**Servo motor for a robot arm joint, with holding brake, position encoder and reducer input gear**

**Who and why**
- A firm that rents out industrial robots. Its arms work long shifts, stop hard and change hands, and its own workshop must keep the motors running.

**Output**
- 1.15 kW: 5.49 N m at 2,000 rpm; 16 N m peak; 3,000 rpm at most
- Holds 8 N m without power; brake supply 24 V, down to 21.6 V
- Absolute position, 17 bits a turn; turns counted through power cuts on a 3.6 V battery
- Main bearings: 15,000 h each at rated load

**Must fit**
- Arm face: 150 mm square, 110 H7 pilot bore, four M8 on a 160 mm circle
- Ahead of the face: the pilot bore is 15 mm deep, then a 32 mm passage runs to 105 mm
- Input gear: 15 teeth, module 1, 20°, shift +0.2, full depth from 72 to 87 mm ahead of the face. A single wheel may mesh with it.
- Behind the face: 175 mm. Lead side: 100 mm from the axis, loose leads excepted
- Mass: 10 kg at most
- Amplifier: 3 x 200 V, 7.3 A, 21 A peak, with its own thermal model
- Loom: six-way power plug (phases, earth, brake), nine-way encoder plug, single screen plug

**Use and care**
- Reducer grease in front, dust and splashes outside, 0 to 40 °C
- A worn input gear or a failed encoder is changed without opening the winding space

**Cost and making**
- 4,000 a year; factory cost under €480
- The maker is a motor works. Its gear hobs end square, and no special ones will be bought. Aluminium is heat-treated outside, for one part per motor at most.

The designer's answer:

**1. What one gear wheel does to the shaft**
At peak, the tooth force is 16 N m / 7.5 mm / cos 20° = 2,270 N; at rated torque it is 779 N. With a single wheel it acts 79.5 mm ahead of the mounting face and bends the turning shaft to and fro once a revolution. This load sizes the gear seat, the shaft and the bearings. The amplifier sets the winding: 16 N m / 21 A asks for about 0.76 N m/A.

**2. A short motor with one coil per tooth**
- An induction motor would spend part of the 7.3 A on magnetising and heat its rotor. Magnets avoid the first and most of the second.
- A winding that spans several teeth has crossing end turns, which cost length. Twelve single-tooth coils and eight poles keep the ends within 10 mm of the stack.
- The stack is 40 mm long with an 82 mm bore. Rated shear is 5.49 / (2π × 0.041² × 0.04) = 13 kPa, modest for a motor cooled through its skin.
- Back voltage at 3,000 rpm is 0.76 / √3 × 314 = 138 V, below the 200 V supply.
- Each coil has 152 turns of 0.56 mm wire. The 2.8 mm slot opening passes a 2 mm winding needle.
- Sixteen magnet arcs sit in two rows turned 7.5° apart, half the 15° cogging period. A glass-fibre band binds them and leaves 0.4 mm running clearance.

**3. One casting for every front seat**
A frame cut from solid would start as 150 × 150 × 107 mm, or 6.5 kg of aluminium, most of it swarf. A barrel with a separate flange puts a joint between pilot and stator. The cost aim decides for a gravity die casting in A356, which suits the thick flange and lugs. It carries the motor on the arm, so it gets the one outside heat treatment. Rear bracket and cap are pressure die castings in A380, which get no heat treatment.

The stator is shrunk in by 0.22 mm, 0.16 at least. A frame at 130 °C takes back about 0.14, so a 3 mm pin also keys the stack.

**4. Bearings for an overhung gear**
A 6206 sits 8 mm behind the face and a 6004 at 113 mm. At peak they carry 2,270 × 192.5 / 105 = 4.2 kN and 1.9 kN; at rated load, 1.43 and 0.65 kN. With catalogue ratings of 19.5 and 9.4 kN, the front one lasts (19.5 / 1.43)³ million turns, about 21,000 h at 2,000 rpm, and the rear one about 25,000 h. The front bearing locates the shaft. The rear one floats against a wave washer, because aluminium grows more than steel.

**5. A gear that comes off but cannot rock**
- Teeth cut on the shaft would scrap the rotor when they wear.
- A straight keyed seat with clearance would work loose as the bending reverses.
- The pinion therefore sits on a 1 in 10 taper, 22 mm across and 36 long. An M6 screw at 16.5 N m pulls with 16.5 / (0.2 × 0.006) = 13.75 kN. With friction of 0.08 the taper carries 13.75 / 0.13 × 0.08 × 10.1 mm = 85 N m, against 16. The key is a reserve.
- Bending at the pinion's mouth is 2,270 N × 63.5 mm = 144 N m. On 22 mm that is 138 MPa at peak and 47 at rated torque. Hard stops add up turns at peak, under which the keyway of a C45 shaft may pass its estimated fatigue limit. The shaft is therefore 42CrMo4, bought quenched and tempered to at least 1,000 MPa, against some 600 for C45. It too can be induction-hardened here; the lip seal's running surface needs that, to at least 45 HRC, but the model doesn't call for it yet.
- The pinion is case-hardened 16MnCr5. Since the hobs end square, a V cutter runs the tooth gaps out.

**6. A brake that keeps its dust from the encoder**
Behind the rear bearing, the brake would share the encoder's room. It sits in front of that bearing, and its fixed plate, 98 mm across, reaches into the 102 mm bore of the coils' connection board. Nine springs of 47 N clamp a lined disc: 423 N × 2 faces × 0.35 × 35.5 mm = 10.5 N m. The gap is 0.25 mm and may wear to 0.4.

**7. An encoder that follows the shaft**
Under peak side load the shaft's tail moves an estimated 0.07 mm. With a disc on the shaft and a sensor on the housing, that reads as 0.07 / 17.5 = 4 mrad, over 80 steps of 17 bits. So the encoder has two 6802 bearings of its own and rides on the shaft. A 0.3 mm spring plate stops it turning but lets it move sideways and along. It sits on a small taper, with an M5 thread to push it off. A ring magnet and battery-fed sensors are to count turns; these sensors, the one for light and their circuit aren't in the model yet.

**8. Grease out, leads in**
- A 25 × 40 × 7 lip seal and bonded seals under the retainer screws face the grease. O-rings close bracket and cap.
- A rubber bush grips the six power cores. A crimped ferrule, caught in the lead outlet, takes pull on the sheath.
- Earth ends on bare metal in the frame. The plug contacts bear 25 A.
- The encoder lead has a service loop, so the cap lifts off.

**Making**
- Laminations: 320,000 a year pay for a progressive die.
- Frame: 0.6° draft outside, 2° on the core; seats turned from both ends.
- Shaft, rotor core, hubs, brake body, spacers, encoder base: turned from bar.
- Retainer, brake armature, plate and disc, spring plate: laser-cut, since 4,000 a year do not need dies. Armature and plate are ground flat.
- Lead outlet and tooth insulators: injection-moulded PBT-GF30. Gland and bush: moulded NBR. Circuit boards: FR4. Brake springs: coiled.
- Bought: bearings, seals, magnets, wire, friction rings, code disc, LED, plugs, screws.

**Assembly**
1. Weld the stack; insulate, wind, connect and varnish it. Lower it into the frame at 180 °C and pin it.
2. Fit the front bearing and its retainer through the empty stator.
3. Press in the rotor with the brake hub on it; fit the retaining ring.
4. Build the brake and screw it into the bracket. Fit the bracket, turning the shaft until the hub's teeth find the disc.
5. Fit the rear bearing, washer, shim and circlip from behind.
6. Seat the encoder, align it to the poles, plug it in and close the cap.
7. Fit lead outlet, shaft seal, key and pinion.

Service: a split puller fits the 4 mm between seal boss and pinion. The encoder comes off behind the cap.

**Check**
- Torque, speed and current: sized for; continuous heating and peak current to be tested.
- Holding 8 N m: met by calculation, 10.5 new and 9.9 worn. It needs lining friction of at least 0.29, to be tested.
- Release at 21.6 V: to be tested. Estimated pull when hot is 830 N against 420, but only 510 against 400 when worn.
- 17 bits and turn count: to be tested, once the encoder board has its sensors and circuit.
- Bearing life: in fatigue met by each, 21,000 and 25,000 h by calculation against 15,000. Grease life at running heat isn't shown and must be worked out before release.
- Arm face and gear data: met. Flange 150 mm square, pilot 110 h7, four 9 mm holes on 160 mm; 15 teeth, module 1, 20°, shift +0.2, full depth from 72 to 87 mm.
- Room: met. 155.5 mm of 175 behind the face, 94 of 105 ahead, 87 of 100 to the lead side; the pinion's hub is 28 across in the 32 mm passage.
- Mass: met on an estimate of 9 kg against 10.
- Grease, dust, splashes, temperature: to be tested.
- Gear and encoder exchange: met, since shaft seal and rear bracket stay in place; a new encoder must be aligned to the poles.
- Loom: met, with plugs of six and nine ways and a single one for the screen.
- Cost: not costed; parts and labour must be summed against €480 before release. The castings, lamination die, laser-cut plates and stock bearings serve it.
- Maker's limits: met. Of the aluminium parts, only the frame goes out for heat treatment, and the V cutter spares a special hob.

Trade-offs:
- Endless running at peak torque against one wheel is not covered, even with the shaft in 42CrMo4, which costs more than C45. Hard stops add up such turns, and a break at the shaft's keyway would drop the arm, since the brake sits behind it. Before release the shaft must pass a fatigue test at peak side load over a working life of hard stops.
- The motor has no winding sensor, so the amplifier's thermal model is the only guard.
- The brake disc's teeth leave about 0.7° of play at the shaft.

design.py (build123d, millimetres) builds the pieces and their assembly, and ends with product, the parts list, where each made piece names the folder of its shop programs. Its other words: bodies: what moves as one, the first standing still; joins: how the copies of a body hold; joints: a tree, each at 0 in the pose drawn; after: joints that move first; stops: copies that meet at the end of a range; springs: their two ends; cables: drawn only; order: each copy with the way it comes from, and how far; show: about six seconds of the product at work; stands: false if it is held, hung or bolted down; mounted: what a wall, door or bench holds; part_of: the larger machine; yearly: how many are made in a year; spec: the ratings, loads, sizes and flows of such a product; drives: what moves each axis; tolerances: datums, sizes and fits that matter, by piece. Part 1 of 3:

FILE: design.py
"""Robot joint servo motor, 1.15 kW at 2,000 rpm, with holding brake, absolute encoder and reducer pinion.

Each piece is drawn about the motor's axis, z, which points from the pinion to the encoder; +x is the lead side.
Sizes that end in _Z are measured from the mounting face.
"""

from functools import cache
from math import acos, asin, atan2, cos, degrees, hypot, pi, radians, sin, sqrt, tan

from build123d import *


# ---------------------------------------------------------------- screws and holes
PITCH = {2.5: 0.45, 3: 0.5, 4: 0.7, 5: 0.8, 6: 1}  # ISO 261 coarse
CLEAR = {2.5: 2.9, 3: 3.4, 4: 4.5, 6: 6.6, 8: 9}  # ISO 273 medium
SOCKET_HEAD = {2.5: (4.5, 2), 4: (7, 3), 6: (10, 5)}  # ISO 4762: diameter, key
PAN_HEAD = {3: (5.6, 2.4), 4: (8, 3.1)}  # ISO 7045: diameter, height
SINK_D = 9  # ISO 10642 M4
CENTRE_D = {4: 5, 6: 7.4}  # DIN 332 D: mouth of the 60 degree centre
LEAD_IN, FILLET, FINE_FILLET = 0.5, 0.5, 0.25
FRAME_STOCK, STOCK = 1, 0.5  # left for machining on the gravity casting, and on the pressure casting
PIN_D, PIN_L = 3, 12  # ISO 2338 m6
PIN_HOLE_D = PIN_D - 0.02

# ---------------------------------------------------------------- frame
FLANGE_W, CORNER_D, FLANGE_T = 150, 181, 10
SEAT_W, SEAT_T = 30, 12  # raised bolt seats in the corners
BOLT_R, BOLT_M = 80, 8
PILOT_D, PILOT_H = 110, 5
BOSS_D, BOSS_H = 45, 12
FRAME_L, BARREL_D, DRAFT = 95, 142.4, 0.6
RIB_D, RIB_W, RIB_PITCH, RIB_TIP_R, RIB_ROOT_R = 149.6, 5.2, 7.5, 1.15, 0.8
RIB_STEPS = range(-5, 4)  # nine a side, then a lug and a channel for the flange bolt
PAD_W = 35.4
LUG_TOP, LUG_W, LUG_R, LUG_ANGLE = 82, 13, 75, 30
LUG_ANGLES = [LUG_ANGLE + 90 * k for k in range(4)]
LUG_THREAD, LUG_DRILL = 13, 14.5
EDGE_HOLE_D, EDGE_HOLE_Z = 3.3, 4
EDGE_HOLE_DEPTH = 8
FLOOR_T, WEB_T, WEB_Z, WEBS = 5, 3, 11, 8  # front wall and its inner webs
STOP_R, CORE_DRAFT = 62, 2  # the cast bore, where it is left as a shoulder under the stator
SPIGOT_D, SPIGOT_L = 131, 6
RETAINER_R, RETAINER_SPOT_D, RETAINER_SPOT = 36, 8, 2
RETAINER_ANGLES = [45 + 90 * k for k in range(4)]
PEG_D, PEG_H, PEG_PLAY, PEG_ANGLES = 3.8, 5, 0.4, [90, 270]  # cast pegs that centre and clock the retainer
OUTLET_Z = 79
OUTLET_HOLE_D, OUTLET_HOLE_X = 11, 2.5  # behind the outlet's middle
OUTLET_SCREWS = [(7, 8), (7, -8)]  # on the pad: along the motor from the outlet's middle, and upward
OUTLET_THREAD, OUTLET_DRILL = 5.5, 6.8
SADDLE_Z, SADDLE_UP = 49.5, 10
SADDLE_THREAD, SADDLE_DRILL = 6.6, 7.8
PIN_Z, PIN_UP = 32, 2.8
EARTH_R, EARTH_Z, EARTH_TILT = 67, 80, 30  # the earth's seat behind a lug, tilted toward the open end for drill and driver
EARTH_SEAT_D, EARTH_THREAD, EARTH_DRILL = 12, 7.4, 8.5

# ---------------------------------------------------------------- bearings and seals
FRONT_BEARING = (30, 62, 16)  # 6206: bore, outside, width
REAR_BEARING = (20, 42, 12)  # 6004
ENCODER_BEARING = (15, 24, 5)  # 6802
REAR_BEARING_Z = 107
SEAL = (25, 40, 7)  # DIN 3760 AS
SEAL_Z, SEAL_LIP_D = -4.5, 37  # a press sleeve reaches the 6206's inner ring through the lip, and its retaining ring passes
CLIP_ROOM_D, CLIP_ROOM = 55, 2
HUB_END_Z = FRONT_BEARING[2] - 1  # the retainer bears on the outer ring alone, at any tolerance
RETAINER_D, RETAINER_T = 80, 5
WAVE_D, WAVE_BORE, WAVE_T, WAVE_H = 41.6, 35, 0.5, 2  # working height; 4 when free
SHIM = (30, 42, 1)  # DIN 988, between the wave washer and the circlip
BONDED_SEAL = (4.5, 7, 1)  # M4, under the retainer's screws, whose heads lie in the reducer's grease
FRONT_CLIP = dict(groove=28.6, t=1.5, wall=3.2, gap=3)  # spiral ring for the groove of DIN 471 30 x 1.5
REAR_CLIP = dict(groove=44.5, t=1.75, lug=5.9, back=4.1, hole=2.5, gap=7.1)  # DIN 472 42 x 1.75
WAVE_Z = REAR_BEARING_Z + REAR_BEARING[2]
REAR_CLIP_Z = WAVE_Z + WAVE_H + SHIM[2]
ENCODER_CLIP = dict(groove=14.3, t=1, lug=3.6, back=2.2, hole=1.7, wide=3.4, gap=3.3)  # DIN 471 15 x 1
ORING_BORE, ORING_CORD, ORING_GROOVE_D, ORING_GROOVE_W = 128, 1.5, 128.6, 2.1
CAP_RING_BORE, CAP_RING_CORD, CAP_GROOVE_W, CAP_GROOVE_DEPTH = 112, 2, 2.9, 1.55

# ---------------------------------------------------------------- stator
STATOR_D, STATOR_BORE, STATOR_SHRINK = 130, 82, 0.22  # 0.16 at least; put into a frame at 180 C, and a frame at 130 C takes back 0.14
LAMINATION_T, LAMINATIONS = 0.5, 80
STACK_Z, STACK_L = 24, LAMINATION_T * LAMINATIONS
TEETH, TOOTH_W, SLOT_OPENING = 12, 11, 2.8  # the opening passes a winding needle of 2
SHOE_X, SHOE_TIP_R, YOKE_X = 44, 42.4, 57  # along a tooth
NOTCH_W, NOTCH_DEPTH, NOTCH_R = 3.2, 2.6, 0.3  # weld grooves; one takes the stator pin
STATOR_TURN = -degrees(asin(PIN_UP / (STATOR_D / 2 - 1)))
TOOTH_ANGLES = [STATOR_TURN + k * 360 / TEETH for k in range(TEETH)]
LINER_T, LINER_OVER = 0.25, 3  # slot paper, and how far it stands out of each end: the creepage from wire to iron
WEDGE_W, WEDGE_T = 8, 1.1
INSULATOR_T, INSULATOR_DRAFT, INSULATOR_EDGE_R = 1.4, 1, 1
CHEEK_X, CHEEK_W, CHEEK_H = (42, YOKE_X + 0.1), (14.4, 27), (8, 10)  # at the shoe and at the yoke
STUD_X, STUD_D, STUD_L, STUD_HOLE_D = 59, 2.4, 3, 2.5  # the insulator's stud in the yoke
COIL_X, COIL_SIDE, COIL_END = (SHOE_X + 0.3, YOKE_X - 0.3), (4.6, 7.9), (4.2, 6.6)  # at the shoe and at the yoke: 48% copper, and a lane of 2.9 between coils
COIL_TAIL_D, COIL_TAIL_X, COIL_TAIL_Y = 0.6, 53.5, 5
BOARD_T = 1.6
RING_Z, RING_D, RING_BORE = STACK_Z + STACK_L + CHEEK_H[1], 125, 102
RING_TAIL_HOLE, RING_LEAD_HOLE, RING_LEAD_R = 1, 2.1, 59
RING_LEAD_ANGLES = [-45, -75, 45]  # U, V, W

# ---------------------------------------------------------------- rotor
POLES, STAGGER = 8, 7.5
CORE_D, CORE_BORE, CORE_SHRINK = 73, 32, 0.05
MAGNET_T, MAGNET_EDGE, MAGNET_SPAN, MAGNET_L = 3.9, 1.55, 40, STACK_L / 2
BAND_T = 0.2
SHAFT_BAR_D = 36
NOSE_D, NOSE_L, NOSE_TAPER, NOSE_GRIP = 22, 36, 10, 0.02  # ISO 775 shaft end, 1 in 10; the pinion's screw draws it tight
NOSE_MID_D = NOSE_D - NOSE_L / 2 / NOSE_TAPER  # both keyways are parallel to the axis, and measured from this diameter
NOSE_DRAW, NOSE_ROOT_R, SEAL_LEAD_L = 1, 2.5, 2.5  # the taper runs on behind the pinion, then blends into the lip seal's lead-in
NOSE_KEY, NOSE_KEY_GAP = (4, 4, 14, 2.5), 5  # DIN 6885 A: width, height, length, depth in the shaft; clear of the pinion's mouth
NOSE_THREAD, NOSE_DRILL = 12, 15
HUB_SEAT_D, HUB_SHRINK, NECK_D = 25, 0.04, 24.8
HUB_KEY = (6, 6, 14, 3.5)
TAIL_D, TAIL_Z, TAPER_D, TAPER, TAPER_GRIP = 14, 126, 11.5, 10, 0.012  # encoder taper 1 in 10, drawn tight by its screw
SHAFT_END_Z, TAIL_THREAD, TAIL_DRILL = 137.5, 10, 12.5

# ---------------------------------------------------------------- pinion, the input gear of the arm's reducer
PINION_Z, PINION_L = -16, 71
PINION_HUB_D, PINION_HUB_L = 28, 21.5
PINION_SHANK_D, PINION_SHANK_L, PINION_CONE_L = 25, 38.5, 4
PINION_M, PINION_TEETH, PINION_SHIFT, BACKLASH = 1, 15, 0.2, 0.05
PINION_D = PINION_M * (PINION_TEETH + 2 + 2 * PINION_SHIFT)
TOOTH_L, HOB_R = 15, 21  # full depth; behind it the gaps run out to a point, on the hob's radius
RUN_OUT_DEPTH, RUN_OUT_ANGLE = 1.85, 82  # a V as wide as the gap, since the shop's hob ends square
PINION_TURN = -29
PINION_BORE_L = NOSE_L + NOSE_DRAW  # it seats on the taper alone
PINION_KEYWAY_R, PINION_KEYWAY_L = NOSE_MID_D / 2 + 1.8, 17  # DIN 6885, within the hub
PINION_RELIEF_W = 3
PINION_RELIEFS = [(24.4, -PINION_KEYWAY_L - PINION_RELIEF_W), (20, -PINION_BORE_L)]  # diameter and far flank: the keyway tool and the grinding wheel run out there
WASHER_D, WASHER_BORE, WASHER_T = 10, 6.4, 1

# ---------------------------------------------------------------- brake
BRAKE_D, BRAKE_BORE, BRAKE_L, BRAKE_GAP = 97, 28, 17, 0.25  # the gap may wear to 0.4
BRAKE_COIL_R, BRAKE_COIL_DEPTH, BRAKE_LEAD_W = (25, 38), 11.5, 5
BRAKE_R, BRAKE_RELIEF = 43, 0.25
BRAKE_RECESS_D, BRAKE_RECESS = 46, 1  # in its back: 1.5 clear of the rear bearing, of which tolerances and heat may take 0.5
BRAKE_TURN = -120  # its leads come out a third of a turn from the lead hole, which leaves them slack
BRAKE_PIN_ANGLE, BRAKE_PIN_PLAY = 180, 0.2
BRAKE_SCREW_ANGLES = [15, 135, 255]
SPRING_ANGLES = [a + 30 * k for a in BRAKE_SCREW_ANGLES for k in (1, 2, 3)]
SPRING_D, SPRING_WIRE, SPRING_COILS, SPRING_FREE = 7, 1.1, 5.5, 15.3  # 47 N each
SPRING_POCKET_D, SPRING_POCKET = 7.5, 11.5
SPRING_L = SPRING_POCKET + BRAKE_GAP
ARMATURE_T, PLATE_T, PLATE_BORE, PLATE_D = 5.8, 3.8, 48, 98  # ground from 6 and 4 mm plate
DISC_D, DISC_T, LINING_T, LINING_BORE = 78, 3, 1, 64
SPACER_D, SPACER_BORE, SPACER_PLAY = 7, 4.3, 0.3
SPACER_L = DISC_T + 2 * LINING_T + ARMATURE_T + BRAKE_GAP
SPLINE_M, SPLINE_TEETH, SPLINE_PLAY = 1.5, 28, 0.2
HUB_Z, HUB_L, HUB_NECK_D, HUB_TEETH_L = 65, 17.5, 37, 7  # it ends flush with the disc, a lining short of the armature
HUB_KEYWAY_R = HUB_SEAT_D / 2 + 2.8  # DIN 6885

# ---------------------------------------------------------------- rear bracket, from its joint face
RIM_D, RIM_T = 149, 4.5
STEP_D, STEP_H, SEAM = 139, 11.5, 1  # the seam is a rebate under the cap's flange
BRACKET_WALL, SPIGOT_BORE, SPIGOT_PLAY = 4, 123, 0.06  # H7/f7
BRAKE_PILOT_PLAY = 0.07  # H8/f8
REAR_HUB_D, REAR_HUB_H = 51, 30.6
DRUM_D, DRUM_H = 101.6, STEP_H + BRACKET_WALL  # its inside pilots the brake, and its outside the cap
CAP_SCREW_R, CAP_SCREWS, CAP_THREAD, CAP_DRILL = 63, 6, 8, 10
INNER_BOSS_D, INNER_BOSS_END = 9, -2
POST_R, POST_D, POST_H, POST_ANGLE, POST_THREAD, POST_DRILL = 35, 8, 33, 45, 7, 9
BRAKE_BACK_Z = FRAME_L + STEP_H
BRAKE_Z = BRAKE_BACK_Z - BRAKE_L
ARMATURE_Z = BRAKE_Z - BRAKE_GAP - ARMATURE_T
FRICTION_Z = BRAKE_Z - SPACER_L

# ---------------------------------------------------------------- cap and gland, from the cap's joint face
CAP_Z = FRAME_L + STEP_H
CAP_D, CAP_END_D, CAP_H, CAP_EDGE_R, CAP_FLANGE_T = 106, 92, 49, 4, 3
CAP_FLAT_X, CAP_FLAT_W, CAP_CORNER_R = (53, 49), 42, 5  # the flat on the lead side, at the flange and at the end
CAP_WALL = 2
GLAND_H, GLAND_X, GLAND_D, GLAND_T = 28, 53, 33, 2
LOBE_W, LOBE_H = 7.5, 4.5
GLAND_NOSE_D, GLAND_TIP_D, GLAND_NOSE_H = 14, 11, 11
GLAND_HOLE_D, GLAND_LIP_D, GLAND_END_X = 14, 17, 46
GLAND_BORE, GLAND_NECK_D = 5.4, 14.6  # tight on the lead and in the cap
ENCODER_LEAD_D, POWER_LEAD_D, SHRINK_SLEEVE_T = 6, 8, 0.4

# ---------------------------------------------------------------- lead outlet, on the pad
OUTLET_FRONT, OUTLET_BACK, OUTLET_W, OUTLET_H = -9, 9.5, 22, 12.5
OUTLET_EAVES, OUTLET_ROOF_W, OUTLET_ROOF_BACK = 8.5, 11.5, 4
OUTLET_EAR_H, OUTLET_NOTCH_R, OUTLET_LEAD_H = 5.3, 2.6, 6.2
COLLAR_D, COLLAR_L = 11, 1.5  # round the mouth
OUTLET_WALL = 1.8
FERRULE_AF, FERRULE_BORE, FERRULE_L = 8.6, 7.2, 4  # crimped on the sheath behind the mouth; its flats under the roof take a twist
FERRULE_X = OUTLET_FRONT + OUTLET_WALL + 0.3
BUSH_D, BUSH_LIP_D, BUSH_SINK, BUSH_L, BUSH_LIP_T, BUSH_PITCH = 12, 13.5, 2, 7, 1.5, 2.9  # the rubber across a row of cores is squeezed 15 to 17%
PHASE_D, BRAKE_CORE_D, SIGNAL_D = 2, 1.4, 1  # ETFE cores of 1.5, 0.5 and 0.13 mm2
SADDLE_W, SADDLE_L, SADDLE_T, SADDLE_H = 9.5, 20, 2.5, 5

# ---------------------------------------------------------------- encoder
LEAF_Z, LEAF_T, LEAF_RING_R, LEAF_LUG_R, LEAF_LUG_W = FRAME_L + POST_H, 0.3, (26.5, 29), 17, 7
LEAF_ROOT_R = 3  # where ears and lugs leave the ring, which bends most there
BASE_Z, BASE_D, BASE_L = LEAF_Z + LEAF_T, 58, 11
BASE_BOSS_D, BASE_BOSS_H, BASE_LIP_D = 46, 1, 22.4  # the boss passes between the bracket's posts, so the encoder can follow the shaft by its height
BASE_SEAT_D = ENCODER_BEARING[1] + 0.03  # with room for retaining compound
BASE_THREAD, BASE_DRILL = 6.8, 8
STANDOFF_R, STANDOFF_L, STANDOFF_AF, STANDOFF_ANGLES = 25, 6, 5.5, [60, 180, 300]
TRACK_R, TRACK_ANGLE = 17.5, 90  # where the light passes the disc
BOARD_PIN_R, BOARD_PIN_ANGLES, BOARD_PIN_HOLE = 23, [150, 330], 3.1  # two dowels put the sensor over the track
LED_CAN, LED_FLANGE, LED_LENS_H, LED_LEG_L = (4.65, 4.2), (5.4, 0.3), 1.1, 4  # TO-46: diameter, height
LED_HOLE_D, LED_SEAT_D, LED_SEAT = 4.7, 5.6, 6.5
SLEEVE_Z, SLEEVE_L, SLEEVE_TAPER_L = TAIL_Z, 18.3, 12.5
SLEEVE_SEAT_D = ENCODER_BEARING[0] - 0.02  # the inner rings slide on, also when the taper has swollen the hub
SLEEVE_SHOULDER_D, SLEEVE_FLANGE_D, SLEEVE_FLANGE_T = 17.5, 24, 2.3  # the disc runs 0.8 under the sensor
CODE_DISC_D, CODE_DISC_T, CODE_DISC_PLAY = 39, 1, 0.3  # play to centre its track
JACK_M = 5  # back-off thread in the hub; the M4 centre screw passes through its core
COUNT_MAGNET, COUNT_MAGNET_PLAY = (8, 12, 3), 0.15
CODE_DISC_Z = BASE_Z + BASE_L + 1 + SLEEVE_FLANGE_T
COUNT_MAGNET_Z = SLEEVE_Z + SLEEVE_L - COUNT_MAGNET[2]
ENCODER_BOARD_Z, ENCODER_BOARD_HOLE, BOARD_SCREW_HOLE = BASE_Z + BASE_L + STANDOFF_L, 8, CLEAR[3]
SOCKET_X, SOCKET_W, SOCKET_L, SOCKET_H, SOCKET_PITCH = 24, 12, 4.1, 4.25, 1.25  # JST GH, 7 ways, side entry
SOCKET_GRIP = 0.04  # the plug's push fit
LED_PADS, LED_PAD_HOLE = [(-1.25, 25.5), (1.25, 25.5)], 0.8

# ---------------------------------------------------------------- plugs
POWER_PLUG = dict(columns=3, rows=2, pitch=6.35, length=27, cavity=4.4, ears=True)
ENCODER_PLUG = dict(columns=3, rows=3, pitch=4.2, length=24, cavity=2.8)
PLUG_WALL = 0.8
TIE_SPAN, TIE_W, TIE_T = (POWER_LEAD_D + ENCODER_LEAD_D) / 2, 2.5, 1

UP, DOWN = (Align.CENTER, Align.CENTER, Align.MIN), (Align.CENTER, Align.CENTER, Align.MAX)


def slope(angle):
    return tan(radians(angle))


def polar(r, angle):
    return r * cos(radians(angle)), r * sin(radians(angle))


def outline(points, plane=Plane.XZ):
    """A closed section. A corner (u, v, "R", size) is rounded and (u, v, "C", size) is chamfered."""
    with BuildSketch() as section:
        with BuildLine():
            Polyline(*[p[:2] for p in points], close=True)
        make_face()
        for u, v, kind, size in (p for p in points if len(p) == 4):
            corner = section.vertices().sort_by_distance((u, v, 0))[0]
            fillet(corner, size) if kind == "R" else chamfer(corner, size)
    return plane * section.sketch


def tube(bore, outside, length):
    with BuildPart() as part:
        Cylinder(outside / 2, length, align=UP)
        Cylinder(bore / 2, length, align=UP, mode=Mode.SUBTRACT)
    return part.part


@cache
def tapped_hole(m, thread, drill):
    """The room of a blind tapped hole that runs down from z = 0."""
    core = (m - PITCH[m]) / 2
    with BuildPart() as hole:
        revolve(outline([(0, 0), (m / 2, 0), (m / 2, -thread), (core, -thread), (core, -drill), (0, -drill - core * slope(20))]), Axis.Z)
    return hole.part


def on_pad(z, up=0, out=0):
    """A plane on the drafted lead pad: x toward the encoder, y upward, z out of the pad."""
    x = FLANGE_W / 2 - (z + FRAME_STOCK) * slope(DRAFT)
    lean = radians(DRAFT)
    return Plane((x, -up, z), x_dir=(-sin(lean), 0, cos(lean)), z_dir=(cos(lean), 0, sin(lean))).offset(out)


def gap_angle(m, teeth, shift, r):
    """Half the gap between two 20 degree involute teeth at the radius r, in degrees."""
    involute, alpha = lambda a: tan(a) - a, radians(20)
    base = m * teeth / 2 * cos(alpha)
    return degrees(pi / 2 / teeth - (2 * shift * tan(alpha) - BACKLASH / m) / teeth - involute(alpha) + involute(acos(min(base / r, 1))))


def tooth_gap(m, teeth, shift, top):
    """That gap, centred on +x, from the root out to the radius top."""
    root = m * (teeth / 2 + shift - 1.25)
    flank = [(r := root + (top - root) * k / 4, gap_angle(m, teeth, shift, r)) for k in range(5)]
    with BuildSketch() as gap:
        with BuildLine():
            left = Spline(*[polar(r, half) for r, half in flank])
            right = Spline(*[polar(r, -half) for r, half in flank])
            Line(left @ 1, right @ 1)
            ThreePointArc(right @ 0, (root, 0), left @ 0)
        make_face()
    return gap.sketch


# ================================================================ housing
FRAME_FRONT = [  # turned from the front, from the shaft hole to the rim
    (SEAL_LIP_D / 2, SEAL_Z),
    (SEAL[1] / 2, SEAL_Z, "R", FILLET),
    (SEAL[1] / 2, -BOSS_H, "C", LEAD_IN),
    (BOSS_D / 2, -BOSS_H, "C", LEAD_IN),
    (BOSS_D / 2, -PILOT_H, "R", 0.8),
    (PILOT_D / 2, -PILOT_H, "C", LEAD_IN),  # pilot h7
    (PILOT_D / 2, 0, "R", FILLET),
    (CORNER_D / 2 + 1, 0),
]
FRAME_STATOR_BORE = [
    (SPIGOT_D / 2 + 1, FRAME_L),
    (SPIGOT_D / 2, FRAME_L - 1.8),  # lead-in for the O-ring
    (SPIGOT_D / 2, STACK_Z + STACK_L + 3),
    (STATOR_D / 2, STACK_Z + STACK_L + 1),
    (STATOR_D / 2, STACK_Z),
    (STOP_R - 1, STACK_Z),
]
FRAME_BEARING_BORE = [
    (FRONT_BEARING[1] / 2 + 1, HUB_END_Z + LEAD_IN),
    (FRONT_BEARING[1] / 2, HUB_END_Z - LEAD_IN),
    (FRONT_BEARING[1] / 2, 0, "R", FILLET),  # 6206 seat
    (CLIP_ROOM_D / 2, 0),
    (CLIP_ROOM_D / 2, -CLIP_ROOM, "R", FILLET),
    (SEAL_LIP_D / 2, -CLIP_ROOM),
    (SEAL_LIP_D / 2, SEAL_Z),
]
CORE_TIP_Z = FRAME_STOCK - CLIP_ROOM
EARTH_SEAT = Plane((*polar(EARTH_R, LUG_ANGLE), EARTH_Z), x_dir=(*polar(1, LUG_ANGLE - 90), 0), z_dir=(*polar(-cos(radians(EARTH_TILT)), LUG_ANGLE), sin(radians(EARTH_TILT))))


def barrel_section():
    """The frame's outside where it leaves the parting: barrel, ribs, screw lugs and lead pad."""
    ribs = [side + step * RIB_PITCH for side in range(0, 360, 90) for step in RIB_STEPS]
    fillers = [*(a - RIB_PITCH / 2 for a in LUG_ANGLES), -1.5 * RIB_PITCH, 1.5 * RIB_PITCH]  # the nearest ribs merge with lugs and pad
    on_circle = lambda d: [v for v in section.vertices() if abs(hypot(v.X, v.Y) - d / 2) < 0.01]
    with BuildSketch() as section:
        Circle(BARREL_D / 2)
        for angle in ribs + fillers:
            Rectangle(RIB_D, RIB_W + (angle in fillers), rotation=angle, align=(Align.MIN, Align.CENTER))
        Circle(RIB_D / 2, mode=Mode.INTERSECT)
        fillet(on_circle(RIB_D), RIB_TIP_R)
        with PolarLocations(0, 4, LUG_ANGLE):
            RectangleRounded(LUG_TOP, LUG_W, RIB_TIP_R, align=(Align.MIN, Align.CENTER))
        RectangleRounded(FLANGE_W / 2, PAD_W, RIB_TIP_R, align=(Align.MIN, Align.CENTER))
        fillet(on_circle(BARREL_D), RIB_ROOT_R)
    return section.sketch


@cache
def frame_casting():
    parting, top = Plane.XY.offset(-FRAME_STOCK), FRAME_L + FRAME_STOCK
    seat_r, clip_r = FRONT_BEARING[1] / 2 - FRAME_STOCK, CLIP_ROOM_D / 2 - FRAME_STOCK
    pilot_r, boss_r = PILOT_D / 2 + FRAME_STOCK, BOSS_D / 2 + FRAME_STOCK
    core_r = lambda z: STOP_R + (z - STACK_Z) * slope(CORE_DRAFT)
    with BuildPart() as barrel:
        extrude(parting * barrel_section(), amount=top + FRAME_STOCK)
        draft(barrel.faces().filter_by(Plane.XY, reverse=True), parting, DRAFT)
    with BuildPart() as casting:
        with BuildSketch(parting):
            Rectangle(FLANGE_W, FLANGE_W)
            Circle(CORNER_D / 2, mode=Mode.INTERSECT)
        extrude(amount=SEAT_T + FRAME_STOCK, taper=DRAFT)
        with BuildSketch(Plane.XY.offset(FLANGE_T)):
            Circle(CORNER_D)
            with PolarLocations(BOLT_R, 4, 45):
                Rectangle(SEAT_W, SEAT_W, mode=Mode.SUBTRACT)
        extrude(amount=SEAT_T, mode=Mode.SUBTRACT)
        add(barrel.part)
        revolve(outline([  # pilot and seal boss, which is cast solid under a riser
            (0, -BOSS_H - FRAME_STOCK), (boss_r - 0.1, -BOSS_H - FRAME_STOCK),
            (boss_r + 0.2, -PILOT_H - FRAME_STOCK, "R", 0.8), (pilot_r - 0.1, -PILOT_H - FRAME_STOCK), (pilot_r + 0.2, -FRAME_STOCK), (pilot_r + 0.2, 0), (0, 0)]), Axis.Z)
        revolve(outline([  # the room for bearing and stator
            (0, CORE_TIP_Z), (clip_r, CORE_TIP_Z, "R", 0.8), (clip_r + 0.7, FRAME_STOCK), (seat_r - 0.4, FRAME_STOCK, "R", 0.8), (seat_r + 0.25, HUB_END_Z),
            (RETAINER_R, HUB_END_Z), (RETAINER_R + 0.8, 0, "R", 1.5), (pilot_r - 6, 0, "R", 1.5), (pilot_r - 4, FLOOR_T, "R", 1.5),
            (core_r(FLOOR_T), FLOOR_T, "R", 2), (core_r(top), top), (0, top)]), Axis.Z, mode=Mode.SUBTRACT)
        with BuildSketch(Plane.XY.offset(-1)):
            with PolarLocations((RETAINER_R + STOP_R) / 2, WEBS):
                Rectangle(STOP_R - RETAINER_R + 4, WEB_T + 1)
        extrude(amount=WEB_Z + 1, taper=2.5)
        with Locations(*[(*polar(RETAINER_R, a), -1) for a in RETAINER_ANGLES]):
            Cone(5.2, 4.4, HUB_END_Z + 1, align=UP)
        with Locations(*[(*polar(RETAINER_R, a), -1) for a in PEG_ANGLES]):
            Cone(3.4, 2.6, HUB_END_Z + 1, align=UP)
            with Locations((0, 0, HUB_END_Z + 1)):
                Cone(PEG_D / 2, PEG_D / 2 - 0.3, PEG_H, align=UP)
    return casting.part


def make_frame():
    with BuildPart() as frame:
        add(frame_casting())
        revolve(outline([*FRAME_FRONT, (CORNER_D / 2 + 1, -BOSS_H - 2), (0, -BOSS_H - 2), (0, SEAL_Z)]), Axis.Z, mode=Mode.SUBTRACT)
        revolve(outline([(CORNER_D / 2, FRAME_L + 2), (CORNER_D / 2, FRAME_L), *FRAME_STATOR_BORE, (FRAME_BEARING_BORE[0][0], STACK_Z),
                         *FRAME_BEARING_BORE, (0, SEAL_Z), (0, FRAME_L + 2)]), Axis.Z, mode=Mode.SUBTRACT)
        with PolarLocations(BOLT_R, 4, 45):
            Cylinder(CLEAR[BOLT_M] / 2, SEAT_T, align=UP, mode=Mode.SUBTRACT)
        with Locations(*[(*polar(RETAINER_R, a), -PILOT_H) for a in RETAINER_ANGLES]):
            Cylinder(RETAINER_SPOT_D / 2, RETAINER_SPOT, align=UP, mode=Mode.SUBTRACT)
            Cylinder(CLEAR[4] / 2, HUB_END_Z + PILOT_H, align=UP, mode=Mode.SUBTRACT)
        with Locations(*[(*polar(LUG_R, a), FRAME_L) for a in LUG_ANGLES]):
            add(tapped_hole(6, LUG_THREAD, LUG_DRILL), mode=Mode.SUBTRACT)
        for angle in range(0, 360, 90):  # a small hole in the middle of each flange edge
            with Locations(Plane((*polar(FLANGE_W / 2, angle), EDGE_HOLE_Z), z_dir=(*polar(1, angle), 0))):
                Cylinder(EDGE_HOLE_D / 2, EDGE_HOLE_DEPTH, align=DOWN, mode=Mode.SUBTRACT)
        with Locations(on_pad(OUTLET_Z)):
            with Locations((OUTLET_HOLE_X, 0)):
                Cylinder(OUTLET_HOLE_D / 2, PIN_L, align=DOWN, mode=Mode.SUBTRACT)
            with Locations(*OUTLET_SCREWS):
                add(tapped_hole(2.5, OUTLET_THREAD, OUTLET_DRILL), mode=Mode.SUBTRACT)
        with Locations(on_pad(SADDLE_Z, SADDLE_UP)):
            add(tapped_hole(4, SADDLE_THREAD, SADDLE_DRILL), mode=Mode.SUBTRACT)
        with Locations(on_pad(PIN_Z, PIN_UP)):
            Cylinder(PIN_HOLE_D / 2, PIN_L, align=DOWN, mode=Mode.SUBTRACT)  # ISO 2338 3 m6
        with Locations(EARTH_SEAT):  # bare metal, masked from the paint
            Cylinder(EARTH_SEAT_D / 2, EARTH_SEAT_D, align=UP, mode=Mode.SUBTRACT)
            add(tapped_hole(4, EARTH_THREAD, EARTH_DRILL), mode=Mode.SUBTRACT)
    return frame.part


BRACKET_FLOOR = STEP_H - BRACKET_WALL
SKIN_Z = REAR_HUB_H - 3  # the casting is fed through a skin that shuts its hub
BRACKET_SPIGOT = [
    (SPIGOT_BORE / 2 - 1, -SPIGOT_L),
    ((SPIGOT_D - SPIGOT_PLAY) / 2, -SPIGOT_L, "C", LEAD_IN),
    ((SPIGOT_D - SPIGOT_PLAY) / 2, 0, "R", FILLET),
    (CORNER_D / 2, 0),
]
ORING_Z = -3.4
BRACKET_BORE = [
    (BRAKE_D / 2 + 1.3, BRACKET_FLOOR - LEAD_IN),
    (BRAKE_D / 2, BRACKET_FLOOR + 0.8),
    (BRAKE_D / 2, STEP_H, "R", FILLET),
    (REAR_BEARING[1] / 2, STEP_H, "C", 0.3),
    (REAR_BEARING[1] / 2, REAR_HUB_H - 0.8),  # 6004 seat, in which the outer ring floats
    (REAR_BEARING[1] / 2 + 1.3, REAR_HUB_H + LEAD_IN),
]
REAR_GROOVE = (REAR_CLIP_Z - FRAME_L - 0.1, REAR_CLIP_Z - FRAME_L + REAR_CLIP["t"])
BRAKE_PIN_AT = polar(BRAKE_R, BRAKE_TURN + BRAKE_PIN_ANGLE)
CAP_SCREW_ANGLES = [30 + k * 360 / CAP_SCREWS for k in range(CAP_SCREWS)]
POST_ANGLES = [POST_ANGLE, POST_ANGLE + 180]


def core_pins():
    """Tapered leads for the M4 holes, which keep their bosses sound."""
    with BuildPart() as pins:
        with Locations(*[(*polar(CAP_SCREW_R, a), STEP_H) for a in CAP_SCREW_ANGLES]):
            Cone(1.15, 1.55, CAP_THREAD - 0.5, align=DOWN)
    return pins.part


@cache
def bracket_casting():
    spigot_r, seat_r, floor = SPIGOT_D / 2 + STOCK, REAR_BEARING[1] / 2 - STOCK, STEP_H - STOCK
    pilot_r, drum_r, hub_r = BRAKE_D / 2 - STOCK, DRUM_D / 2, REAR_HUB_D / 2
    groove_r, groove_z = CAP_RING_BORE / 2 - 0.1, STEP_H - CAP_GROOVE_DEPTH
    shrink = FRAME_L * slope(DRAFT)  # the lugs match those of the frame at its rear end
    with BuildPart() as bosses:  # for the cap screws
        with BuildSketch(Plane.XY.offset(INNER_BOSS_END)):
            with PolarLocations(CAP_SCREW_R + INNER_BOSS_D / 2, CAP_SCREWS, CAP_SCREW_ANGLES[0]):
                SlotCenterToCenter(INNER_BOSS_D, INNER_BOSS_D)
        extrude(amount=BRACKET_FLOOR + 1 - INNER_BOSS_END, taper=-3)
        Cylinder(SPIGOT_BORE / 2 + 1, 2 * STEP_H, mode=Mode.INTERSECT)
    with BuildPart() as casting:
        with BuildSketch(Plane.XY.offset(-STOCK)):
            Circle(RIM_D / 2)
            with PolarLocations(0, 4, LUG_ANGLE):
                RectangleRounded(LUG_TOP - shrink, LUG_W - 2 * shrink + 0.2, 0.6, align=(Align.MIN, Align.CENTER))
        extrude(amount=RIM_T + STOCK, taper=2)
        revolve(outline([
            (0, -SPIGOT_L - STOCK), (spigot_r - 0.1, -SPIGOT_L - STOCK), (spigot_r + 0.2, -STOCK), (spigot_r + 0.2, RIM_T), (STEP_D / 2 + 0.15, RIM_T),
            (STEP_D / 2 - 0.1, STEP_H - SEAM), (STEP_D / 2 - SEAM, STEP_H - SEAM), (STEP_D / 2 - SEAM - 0.1, STEP_H),
            (groove_r + CAP_GROOVE_W + 0.1, STEP_H), (groove_r + CAP_GROOVE_W, groove_z, "R", 0.5), (groove_r, groove_z, "R", 0.5), (groove_r - 0.1, STEP_H),  # ISO 3601 112 x 2
            (drum_r, STEP_H), (drum_r - 0.3, DRUM_H, "C", LEAD_IN), (hub_r + 0.5, DRUM_H, "R", 1.5), (hub_r, REAR_HUB_H, "R", 1), (0, REAR_HUB_H)]), Axis.Z)
        revolve(outline([  # the room for brake and bearing
            (0, -SPIGOT_L - STOCK), (SPIGOT_BORE / 2 + 0.3, -SPIGOT_L - STOCK), (SPIGOT_BORE / 2 - 0.4, BRACKET_FLOOR, "R", 1.5), (pilot_r + 0.1, BRACKET_FLOOR),
            (pilot_r - 0.2, floor, "R", 0.8), (seat_r + 0.25, floor), (seat_r - 0.45, SKIN_Z, "R", 0.8), (0, SKIN_Z)]), Axis.Z, mode=Mode.SUBTRACT)
        add(bosses.part)
        with BuildSketch(Plane.XY.offset(DRUM_H - 1)):  # webs from the hub
            with PolarLocations((hub_r + drum_r) / 2 - 2, 6, POST_ANGLE):
                Rectangle(drum_r - hub_r + 1, WEB_T + 0.6)
        extrude(amount=WEB_T + 1, taper=4)
        with BuildSketch(Plane.XY.offset(DRUM_H - 1)):  # two posts for the encoder
            with PolarLocations(POST_R - 3.5, 2, POST_ANGLE):
                SlotOverall(POST_D + 8, POST_D + 1)
        extrude(amount=POST_H + STOCK - DRUM_H + 1, taper=1.5)
        add(core_pins(), mode=Mode.SUBTRACT)
    return casting.part


def make_rear_bracket():
    with BuildPart() as bracket:
        add(bracket_casting())
        front = -SPIGOT_L - 1
        revolve(outline([*BRACKET_SPIGOT, (CORNER_D / 2, front), (SPIGOT_BORE / 2 - 1, front)]), Axis.Z, mode=Mode.SUBTRACT)
        with Locations((0, 0, ORING_Z - ORING_GROOVE_W / 2)):
            add(tube(ORING_GROOVE_D, SPIGOT_D + 1, ORING_GROOVE_W), mode=Mode.SUBTRACT)  # ISO 3601 128 x 1.5
        revolve(outline([*BRACKET_BORE, (0, BRACKET_BORE[-1][1]), (0, BRACKET_BORE[0][1])]), Axis.Z, mode=Mode.SUBTRACT)
        with Locations((0, 0, REAR_GROOVE[0])):
            Cylinder(REAR_CLIP["groove"] / 2, REAR_GROOVE[1] - REAR_GROOVE[0], align=UP, mode=Mode.SUBTRACT)  # DIN 472 42 x 1.75
        with Locations((0, 0, POST_H)):
            Cylinder(STEP_D / 2, 1, align=UP, mode=Mode.SUBTRACT)
        with Locations(*[polar(LUG_R, a) for a in LUG_ANGLES]):
            Cylinder(CLEAR[6] / 2, RIM_T, align=UP, mode=Mode.SUBTRACT)
        with Locations((0, 0, DRUM_H)):
            with Locations(*[polar(BRAKE_R, a) for a in BRAKE_SCREW_ANGLES]):
                Cylinder(CLEAR[4] / 2, BRACKET_WALL, align=DOWN, mode=Mode.SUBTRACT)
            with Locations(BRAKE_PIN_AT):
                Cylinder(PIN_HOLE_D / 2, BRACKET_WALL, align=DOWN, mode=Mode.SUBTRACT)  # ISO 2338 3 m6
        with Locations(*[(*polar(CAP_SCREW_R, a), STEP_H) for a in CAP_SCREW_ANGLES]):
            add(tapped_hole(4, CAP_THREAD, CAP_DRILL), mode=Mode.SUBTRACT)
        with Locations(*[(*polar(POST_R, a), POST_H) for a in POST_ANGLES]):
            add(tapped_hole(3, POST_THREAD, POST_DRILL), mode=Mode.SUBTRACT)
    return bracket.part


GLAND_SEAT = Plane((GLAND_X, 0, GLAND_H), x_dir=(0, 0, 1), z_dir=(1, 0, 0))


def cap_section(z, inset):
    """A circle that runs on tangents into the flat for the gland."""
    share = (z - CAP_FLANGE_T) / (CAP_H - CAP_FLANGE_T)
    r, corner_r = (CAP_D + share * (CAP_END_D - CAP_D)) / 2 - inset, CAP_CORNER_R - inset
    corner = Vector(CAP_FLAT_X[0] + share * (CAP_FLAT_X[1] - CAP_FLAT_X[0]) - CAP_CORNER_R, CAP_FLAT_W / 2 - CAP_CORNER_R)
    flank = degrees(atan2(corner.Y, corner.X) + acos((r - corner_r) / corner.length))
    upper = [*(corner + Vector(*polar(corner_r, a)) for a in (0, flank / 2, flank)), Vector(*polar(r, flank))]
    lower = [Vector(p.X, -p.Y) for p in upper]
    with BuildSketch() as section:
        with BuildLine():
            Line(lower[0], upper[0])
            for side in (upper, lower):
                ThreePointArc(*side[:3])
                Line(*side[2:])
            ThreePointArc(upper[3], (-r, 0), lower[3])
        make_face()
    return Pos(0, 0, z) * section.sketch


@cache
def cap_skin(inset, edge_r):
    """The cap's outside, or with an inset the room in it."""
    with BuildPart() as skin:
        loft([cap_section(z, inset) for z in (0, CAP_H - inset)], ruled=True)
        if edge_r:
            fillet(skin.faces().sort_by(Axis.Z)[-1].edges(), edge_r)
    return skin.part


def gland_pin():
    with BuildPart() as pin:
        with Locations(GLAND_SEAT):
            Cone(GLAND_HOLE_D / 2 - 0.3, GLAND_HOLE_D / 2 + 0.1, GLAND_X - GLAND_END_X, align=DOWN)
    return pin.part


@cache
def cap_casting():
    with BuildPart() as cap:
        revolve(outline([(0, 0), (STEP_D / 2, 0), (STEP_D / 2 - 0.15, CAP_FLANGE_T, "R", 0.6), (0, CAP_FLANGE_T)]), Axis.Z)
        add(cap_skin(0, CAP_EDGE_R))
        fillet(cap.faces().filter_by(Plane.XY).sort_by(Axis.Z)[1].inner_wires()[0].edges(), 1.5)
        with Locations(GLAND_SEAT):
            Cone(GLAND_D / 2 + 0.2, GLAND_D / 2, 5, align=DOWN)
        add([cap_skin(CAP_WALL, CAP_EDGE_R - CAP_WALL), gland_pin()], mode=Mode.SUBTRACT)
        with Locations(*[polar(CAP_SCREW_R, a) for a in CAP_SCREW_ANGLES]):
            Cone(CLEAR[4] / 2 + 0.25, CLEAR[4] / 2 + 0.05, CAP_FLANGE_T, align=UP, mode=Mode.SUBTRACT)
    return cap.part


def make_encoder_cap():
    with BuildPart() as cap:
        add(cap_casting())
    return cap.part


def make_encoder_gland():
    """A rubber bush with three finger lobes, buttoned into the cap; z = 0 is the cap's boss."""
    with BuildPart() as lobe:
        with BuildSketch(Plane.XY.offset(1)):
            with Locations((GLAND_TIP_D / 2 - 1, 0)):
                Rectangle(GLAND_D, LOBE_W, align=(Align.MIN, Align.CENTER))
            Circle(GLAND_D / 2 - 0.1, mode=Mode.INTERSECT)
        extrude(amount=GLAND_T + LOBE_H - 1)
        fillet(lobe.edges().group_by(Axis.Z)[-1], 0.5)
    with BuildPart() as gland:
        Cylinder(GLAND_LIP_D / 2, GLAND_X - GLAND_END_X, align=DOWN)  # the lip follows the inside of the cap
        add(GLAND_SEAT.to_local_coords(cap_skin(CAP_WALL, 0)), mode=Mode.INTERSECT)
        revolve(outline([(0, GLAND_END_X - GLAND_X), (GLAND_NECK_D / 2, GLAND_END_X - GLAND_X), (GLAND_NECK_D / 2, 0), (GLAND_D / 2, 0), (GLAND_D / 2, GLAND_T),
                         (GLAND_NOSE_D / 2, GLAND_T), (GLAND_NOSE_D / 2, GLAND_T + LOBE_H + 0.5), (GLAND_TIP_D / 2, GLAND_NOSE_H, "R", 1.5), (0, GLAND_NOSE_H)]), Axis.Z)
        with PolarLocations(0, 3):
            add(lobe.part)
        Cylinder(GLAND_BORE / 2, 2 * GLAND_NOSE_H, mode=Mode.SUBTRACT)
    return gland.part


def outlet_shell(wall):
    """The lead outlet's outside, or with a wall the room in it."""
    front, back, side, top = OUTLET_FRONT + wall, OUTLET_BACK - wall, OUTLET_W / 2 - wall, OUTLET_H - wall
    eaves, roof, lean = OUTLET_EAVES - wall / 2, OUTLET_ROOF_W / 2 - wall / 3, 0.2
    with BuildPart() as shell:
        extrude(outline([(-side, 0), (side, 0), (side - lean, eaves), (roof, top), (-roof, top), (lean - side, eaves)], Plane.YZ), amount=OUTLET_W, both=True)
        extrude(outline([(front, 0), (back, 0), (back - lean, eaves), (OUTLET_ROOF_BACK - wall / 3, top), (front + 1.5 * lean, top)]), amount=OUTLET_W, both=True, mode=Mode.INTERSECT)
        with BuildSketch(Plane.XY.offset(OUTLET_H if wall else OUTLET_EAR_H)):  # corner notches for the screws
            for x, y in OUTLET_SCREWS:
                with Locations((x + OUTLET_NOTCH_R, y + OUTLET_NOTCH_R * (1 if y > 0 else -1))):
                    RectangleRounded(4 * OUTLET_NOTCH_R + 1.4 * wall, 4 * OUTLET_NOTCH_R + 1.4 * wall, OUTLET_NOTCH_R + 0.7 * wall)
        extrude(amount=-OUTLET_H if wall else OUTLET_H, taper=1 if wall else -1, mode=Mode.SUBTRACT)
    return shell.part


OUTLET_MOUTH = Plane((OUTLET_FRONT, 0, OUTLET_LEAD_H), z_dir=(1, 0, 0))


def mouth_pin():
    """The way for the lead, flared so that the sheath bends over no edge."""
    r, inner = POWER_LEAD_D / 2, OUTLET_WALL + 0.5
    with BuildPart() as pin:
        revolve(outline([(0, -COLLAR_L - 1), (r + 1, -COLLAR_L - 1), (r + 1, -COLLAR_L), (r + 0.1, -COLLAR_L, "R", 0.8), (r, inner), (0, inner)]), Axis.Z)
    return pin.part


def make_lead_outlet():
    with BuildPart() as outlet:
        add(outlet_shell(0))
        with Locations(OUTLET_MOUTH.offset(-COLLAR_L)):
            Cone(COLLAR_D / 2 - 0.05, COLLAR_D / 2, COLLAR_L + 0.5, align=UP)
        add(outlet_shell(OUTLET_WALL), mode=Mode.SUBTRACT)
        with Locations(OUTLET_MOUTH):
            add(mouth_pin(), mode=Mode.SUBTRACT)
        with Locations(*OUTLET_SCREWS):
            Cone(CLEAR[2.5] / 2 + 0.06, CLEAR[2.5] / 2, OUTLET_EAR_H, align=UP, mode=Mode.SUBTRACT)
    return outlet.part


def bush_way(column, row):
    return row * BUSH_PITCH / 2, -column * BUSH_PITCH


def make_lead_bush():
    """Squeezed into the frame's lead hole, it seals and grips each of the six cores; z = 0 is its outer end."""
    end = -BUSH_L - BUSH_LIP_T
    with BuildPart() as bush:
        revolve(outline([(0, 0), (BUSH_D / 2, 0, "R", 0.5), (BUSH_D / 2, -BUSH_L), (BUSH_LIP_D / 2, -BUSH_L), (BUSH_LIP_D / 2, -BUSH_L - 0.4), (OUTLET_HOLE_D / 2 - 0.3, end), (0, end)]), Axis.Z)
        for column in (-1, 0, 1):
            with Locations(bush_way(column, -1), bush_way(column, 1)):
                Hole((PHASE_D if column else BRAKE_CORE_D) / 2)
    return bush.part


def make_bearing_retainer():
    with BuildPart() as retainer:
        add(tube(CLIP_ROOM_D, RETAINER_D, RETAINER_T))
        with Locations(*[polar(RETAINER_R, a) for a in RETAINER_ANGLES]):
            Hole(4 / 2)  # M4
        with Locations(*[polar(RETAINER_R, a) for a in PEG_ANGLES]):
            Hole((PEG_D + PEG_PLAY) / 2)
    return retainer.part


# ================================================================ stator
def slot_points():
    """One slot's edge, from the bore out to the yoke and back, between the teeth at 0 and 30 degrees."""
    middle = 180 / TEETH
    lips = [polar(r, middle - degrees(asin(SLOT_OPENING / 2 / r))) for r in (STATOR_BORE / 2, SHOE_TIP_R)]
    side = [*lips, (SHOE_X, TOOTH_W / 2), (YOKE_X, TOOTH_W / 2)]
    other = [polar(hypot(x, y), 2 * middle - degrees(atan2(y, x))) for x, y in reversed(side)]
    return [*side, (YOKE_X, YOKE_X * slope(middle)), *other]


def make_stator_lamination():
    slot = outline([polar(STATOR_BORE / 2 - 1, 180 / TEETH), *slot_points()], Plane.XY)
    with BuildPart() as lamination:
        with BuildSketch():
            Circle((STATOR_D + STATOR_SHRINK) / 2)
            Circle(STATOR_BORE / 2, mode=Mode.SUBTRACT)
            with PolarLocations(0, TEETH):
                add(slot, mode=Mode.SUBTRACT)
            with PolarLocations(STATOR_D / 2, TEETH):
                RectangleRounded(2 * NOTCH_DEPTH, NOTCH_W, NOTCH_R, mode=Mode.SUBTRACT)
            with PolarLocations(STUD_X, TEETH):
                Circle(STUD_HOLE_D / 2, mode=Mode.SUBTRACT)
        extrude(amount=LAMINATION_T)
    return lamination.part


LINER_L = STACK_L + 2 * LINER_OVER


def slot_section(inset):
    """The slot behind the shoes, less this much all round."""
    with BuildSketch() as section:
        Polygon(*reversed(slot_points()[1:-1]), align=None)
        if inset:
            offset(amount=-inset, kind=Kind.INTERSECTION)
    return section.sketch

def make_slot_liner():
    """One folded sheet from shoe to shoe, unbroken through the stack; z = 0 is the middle of the stack."""
    with BuildPart() as liner:
        with BuildSketch():
            add(slot_section(0))
            add(slot_section(LINER_T), mode=Mode.SUBTRACT)
            with PolarLocations(SHOE_TIP_R, 1, 180 / TEETH):
                Rectangle(2, SLOT_OPENING + 0.4, mode=Mode.SUBTRACT)
        extrude(amount=LINER_L / 2, both=True)
    return liner.part


def make_slot_wedge():
    """Pushed in behind the shoes after winding, it shuts the liner."""
    with BuildPart() as wedge:
        with BuildSketch():
            with PolarLocations(SHOE_TIP_R + 2 * LINER_T + WEDGE_T / 2, 1, 180 / TEETH):
                Rectangle(WEDGE_T, WEDGE_W)
            add(slot_section(LINER_T), mode=Mode.INTERSECT)
        extrude(amount=LINER_L / 2, both=True)
    return wedge.part


def make_tooth_insulator():
    """A cap on a tooth's end, between two liners: a hollow saddle as high as they stand out, and two cheeks. z = 0 is the end of the stack."""
    shoe_x, yoke_x, flank = SHOE_X - 0.1, CHEEK_X[1], TOOTH_W / 2
    with BuildPart() as insulator:
        with BuildSketch():
            with Locations((CHEEK_X[0], 0)):
                Rectangle(STUD_X + STUD_D / 2 + 0.4 - CHEEK_X[0], TOOTH_W, align=(Align.MIN, Align.CENTER))
        extrude(amount=LINER_OVER, taper=INSULATOR_DRAFT)
        fillet(insulator.edges().filter_by(Axis.X).group_by(Axis.Z)[-1], INSULATOR_EDGE_R)  # where the wire bends
        with BuildSketch():  # this cheek follows the shoe
            side = [(shoe_x, flank + 0.1), (CHEEK_X[0] + 0.8, CHEEK_W[0] / 2), (CHEEK_X[0], CHEEK_W[0] / 2)]
            Polygon(*side, *[(x, -y) for x, y in reversed(side)], align=None)
        extrude(amount=CHEEK_H[0], taper=INSULATOR_DRAFT)
        with BuildSketch():
            with Locations((yoke_x, 0)):
                Rectangle(INSULATOR_T + 0.2, CHEEK_W[1], align=(Align.MIN, Align.CENTER))
        extrude(amount=CHEEK_H[1], taper=INSULATOR_DRAFT)
        with BuildSketch():
            with Locations(((shoe_x + yoke_x) / 2, 0)):
                RectangleRounded(yoke_x - shoe_x, TOOTH_W - 2 * INSULATOR_T, 0.8)
        extrude(amount=LINER_OVER - INSULATOR_T, taper=INSULATOR_DRAFT, mode=Mode.SUBTRACT)
        with Locations((STUD_X, 0)):
            Cone(STUD_D / 2 - 0.15, STUD_D / 2, STUD_L, align=DOWN)
    return insulator.part


def make_stator_coil():
    """152 turns on one tooth; z = 0 is the middle of the stack. Both ends rise to the connection board."""
    width = TOOTH_W + 2 * LINER_T
    with BuildPart() as coil:
        for x, side, end in zip(COIL_X, COIL_SIDE, COIL_END):
            with BuildSketch(Plane.YZ.offset(x)):
                RectangleRounded(width + 2 * side, LINER_L + 2 * end, end)
        loft()
        with Locations((sum(COIL_X) / 2, 0)):
            Box(YOKE_X - SHOE_X, width, LINER_L, mode=Mode.SUBTRACT)
        with Locations((COIL_TAIL_X, -COIL_TAIL_Y, LINER_L / 2 + 1), (COIL_TAIL_X, COIL_TAIL_Y, LINER_L / 2 + 1)):
            Cylinder(COIL_TAIL_D / 2, CHEEK_H[1] - LINER_OVER + BOARD_T, align=UP)
    return coil.part


COIL_TAILS = [(Rot(0, 0, k * 360 / TEETH) * Pos(COIL_TAIL_X, y)).position for k in range(TEETH) for y in (-COIL_TAIL_Y, COIL_TAIL_Y)]


def make_connection_board():
    with BuildPart() as board:
        add(tube(RING_BORE, RING_D, BOARD_T))
        with Locations(*COIL_TAILS):
            Hole(RING_TAIL_HOLE / 2)
        with Locations(*[polar(RING_LEAD_R, a) for a in RING_LEAD_ANGLES]):
            Hole(RING_LEAD_HOLE / 2)
    return board.part


# ================================================================ rotor
NOSE_END_Z, NOSE_ROOT_Z = PINION_Z - NOSE_L, PINION_Z + NOSE_DRAW
NOSE_KEY_Z, HUB_KEY_Z = PINION_Z - NOSE_KEY_GAP - NOSE_KEY[2] / 2, HUB_Z + HUB_L / 2
SEAL_LAND_Z, SEAL_LAND_END_Z = NOSE_ROOT_Z + SEAL_LEAD_L, -FRONT_CLIP["t"] - 2.3
nose_r = lambda z: (NOSE_D - (PINION_Z - z) / NOSE_TAPER) / 2
taper_r = lambda z: (TAPER_D - (z - TAIL_Z) / TAPER) / 2
SHAFT_FRONT = [
    (0, NOSE_END_Z),
    (nose_r(NOSE_END_Z), NOSE_END_Z, "C", LEAD_IN),
    (nose_r(NOSE_ROOT_Z), NOSE_ROOT_Z, "R", NOSE_ROOT_R),
    (SEAL[0] / 2, SEAL_LAND_Z),  # lead-in for the lip seal
    (SEAL[0] / 2, SEAL_LAND_END_Z, "R", FILLET),
    (FRONT_BEARING[0] / 2, SEAL_LAND_END_Z, "C", LEAD_IN),
    (FRONT_BEARING[0] / 2, FRONT_BEARING[2], "R", FILLET),  # 6206 seat
    (SHAFT_BAR_D / 2, FRONT_BEARING[2], "C", 0.3),
    (SHAFT_BAR_D / 2, STACK_Z - 2),
]
SHAFT_REAR = [
    (0, SHAFT_END_Z),
    (taper_r(SHAFT_END_Z), SHAFT_END_Z, "C", LEAD_IN),
    (taper_r(TAIL_Z - 1), TAIL_Z - 1, "R", FILLET),
    (TAIL_D / 2, TAIL_Z - 1, "C", LEAD_IN),
    (TAIL_D / 2, REAR_BEARING_Z + REAR_BEARING[2] + LEAD_IN, "R", 0.8),
    (REAR_BEARING[0] / 2, REAR_BEARING_Z + REAR_BEARING[2] + LEAD_IN, "C", LEAD_IN),
    (REAR_BEARING[0] / 2, REAR_BEARING_Z, "R", FILLET),  # 6004 seat
    (NECK_D / 2, REAR_BEARING_Z, "C", 0.3),
    (NECK_D / 2, HUB_Z + HUB_L + 1),
    ((HUB_SEAT_D + HUB_SHRINK) / 2, HUB_Z + HUB_L),
    ((HUB_SEAT_D + HUB_SHRINK) / 2, HUB_Z, "R", FILLET),
    ((CORE_BORE + CORE_SHRINK) / 2, HUB_Z, "C", 0.8),
    ((CORE_BORE + CORE_SHRINK) / 2, STACK_Z, "R", FILLET),
    (SHAFT_BAR_D / 2, STACK_Z, "C", 0.3),
    (SHAFT_BAR_D / 2, STACK_Z - 2),
]


def make_shaft():
    with BuildPart() as shaft:
        revolve(outline([*SHAFT_FRONT[:-1], *reversed(SHAFT_REAR[:-1])]), Axis.Z)
        with Locations((0, 0, -FRONT_CLIP["t"] - 0.1)):
            add(tube(FRONT_CLIP["groove"], SHAFT_BAR_D, FRONT_CLIP["t"] + 0.1), mode=Mode.SUBTRACT)  # DIN 471 30 x 1.5
        for (width, height, length, depth), d, z in ((NOSE_KEY, NOSE_MID_D, NOSE_KEY_Z), (HUB_KEY, HUB_SEAT_D, HUB_KEY_Z)):
            with BuildSketch(Plane((d / 2 - depth, 0, z), x_dir=(0, 0, 1), z_dir=(1, 0, 0))):
                SlotOverall(length, width)  # DIN 6885 A
            extrude(amount=height, mode=Mode.SUBTRACT)
        for m, z, way, thread, drill in ((6, NOSE_END_Z, -1, NOSE_THREAD, NOSE_DRILL), (4, SHAFT_END_Z, 1, TAIL_THREAD, TAIL_DRILL)):
            with Locations(Plane((0, 0, z), z_dir=(0, 0, way))):
                add(tapped_hole(m, thread, drill), mode=Mode.SUBTRACT)
                Cone(0, CENTRE_D[m] / 2, CENTRE_D[m] / 2 / slope(30), align=DOWN, mode=Mode.SUBTRACT)
    return shaft.part


def ring_section(bore, outside, length, lead_in=LEAD_IN, edge=0.3):
    return [(bore / 2, 0, "C", lead_in), (outside / 2, 0, "C", edge), (outside / 2, length, "C", edge), (bore / 2, length, "C", lead_in)]


def make_rotor_core():
    with BuildPart() as core:
        revolve(outline(ring_section(CORE_BORE, CORE_D, STACK_L, 0.8)), Axis.Z)
    return core.part


def make_rotor_magnet():
    """An arc that thins toward its edges, against cogging."""
    r, half = CORE_D / 2, MAGNET_SPAN / 2
    with BuildPart() as magnet:
        with BuildSketch():
            with BuildLine():
                ThreePointArc(polar(r, -half), (r, 0), polar(r, half))
                Line(polar(r, half), polar(r + MAGNET_EDGE, half))
                ThreePointArc(polar(r + MAGNET_EDGE, half), (r + MAGNET_T, 0), polar(r + MAGNET_EDGE, -half))
                Line(polar(r + MAGNET_EDGE, -half), polar(r, -half))
            make_face()
        extrude(amount=MAGNET_L)
    return magnet.part


def make_magnet_band():
    return tube(CORE_D + 2 * MAGNET_T, CORE_D + 2 * (MAGNET_T + BAND_T), STACK_L)


PINION_OUTSIDE = [  # z = 0 is the mouth of the taper
    (0, -PINION_L),
    (PINION_D / 2, -PINION_L, "C", 0.3),
    (PINION_D / 2, -PINION_SHANK_L - PINION_CONE_L, "R", 1.5),
    (PINION_SHANK_D / 2, -PINION_SHANK_L, "R", 1),
    (PINION_SHANK_D / 2, -PINION_HUB_L - 1.5, "R", 0.8),
    (PINION_HUB_D / 2, -PINION_HUB_L),
    (PINION_HUB_D / 2, 0, "C", LEAD_IN),
    (0, 0),
]
pinion_bore_r = lambda z: nose_r(PINION_Z + z) - NOSE_GRIP / 2
PINION_BORE = [
    (PINION_HUB_D / 2, 0),
    (pinion_bore_r(0), 0, "C", 0.8),
    (pinion_bore_r(-PINION_BORE_L), -PINION_BORE_L),
    (CLEAR[6] / 2, -PINION_BORE_L),
]


RUN_OUT_AXIS = Axis((PINION_D / 2 - RUN_OUT_DEPTH + HOB_R, 0, TOOTH_L - PINION_L), (0, 1, 0))
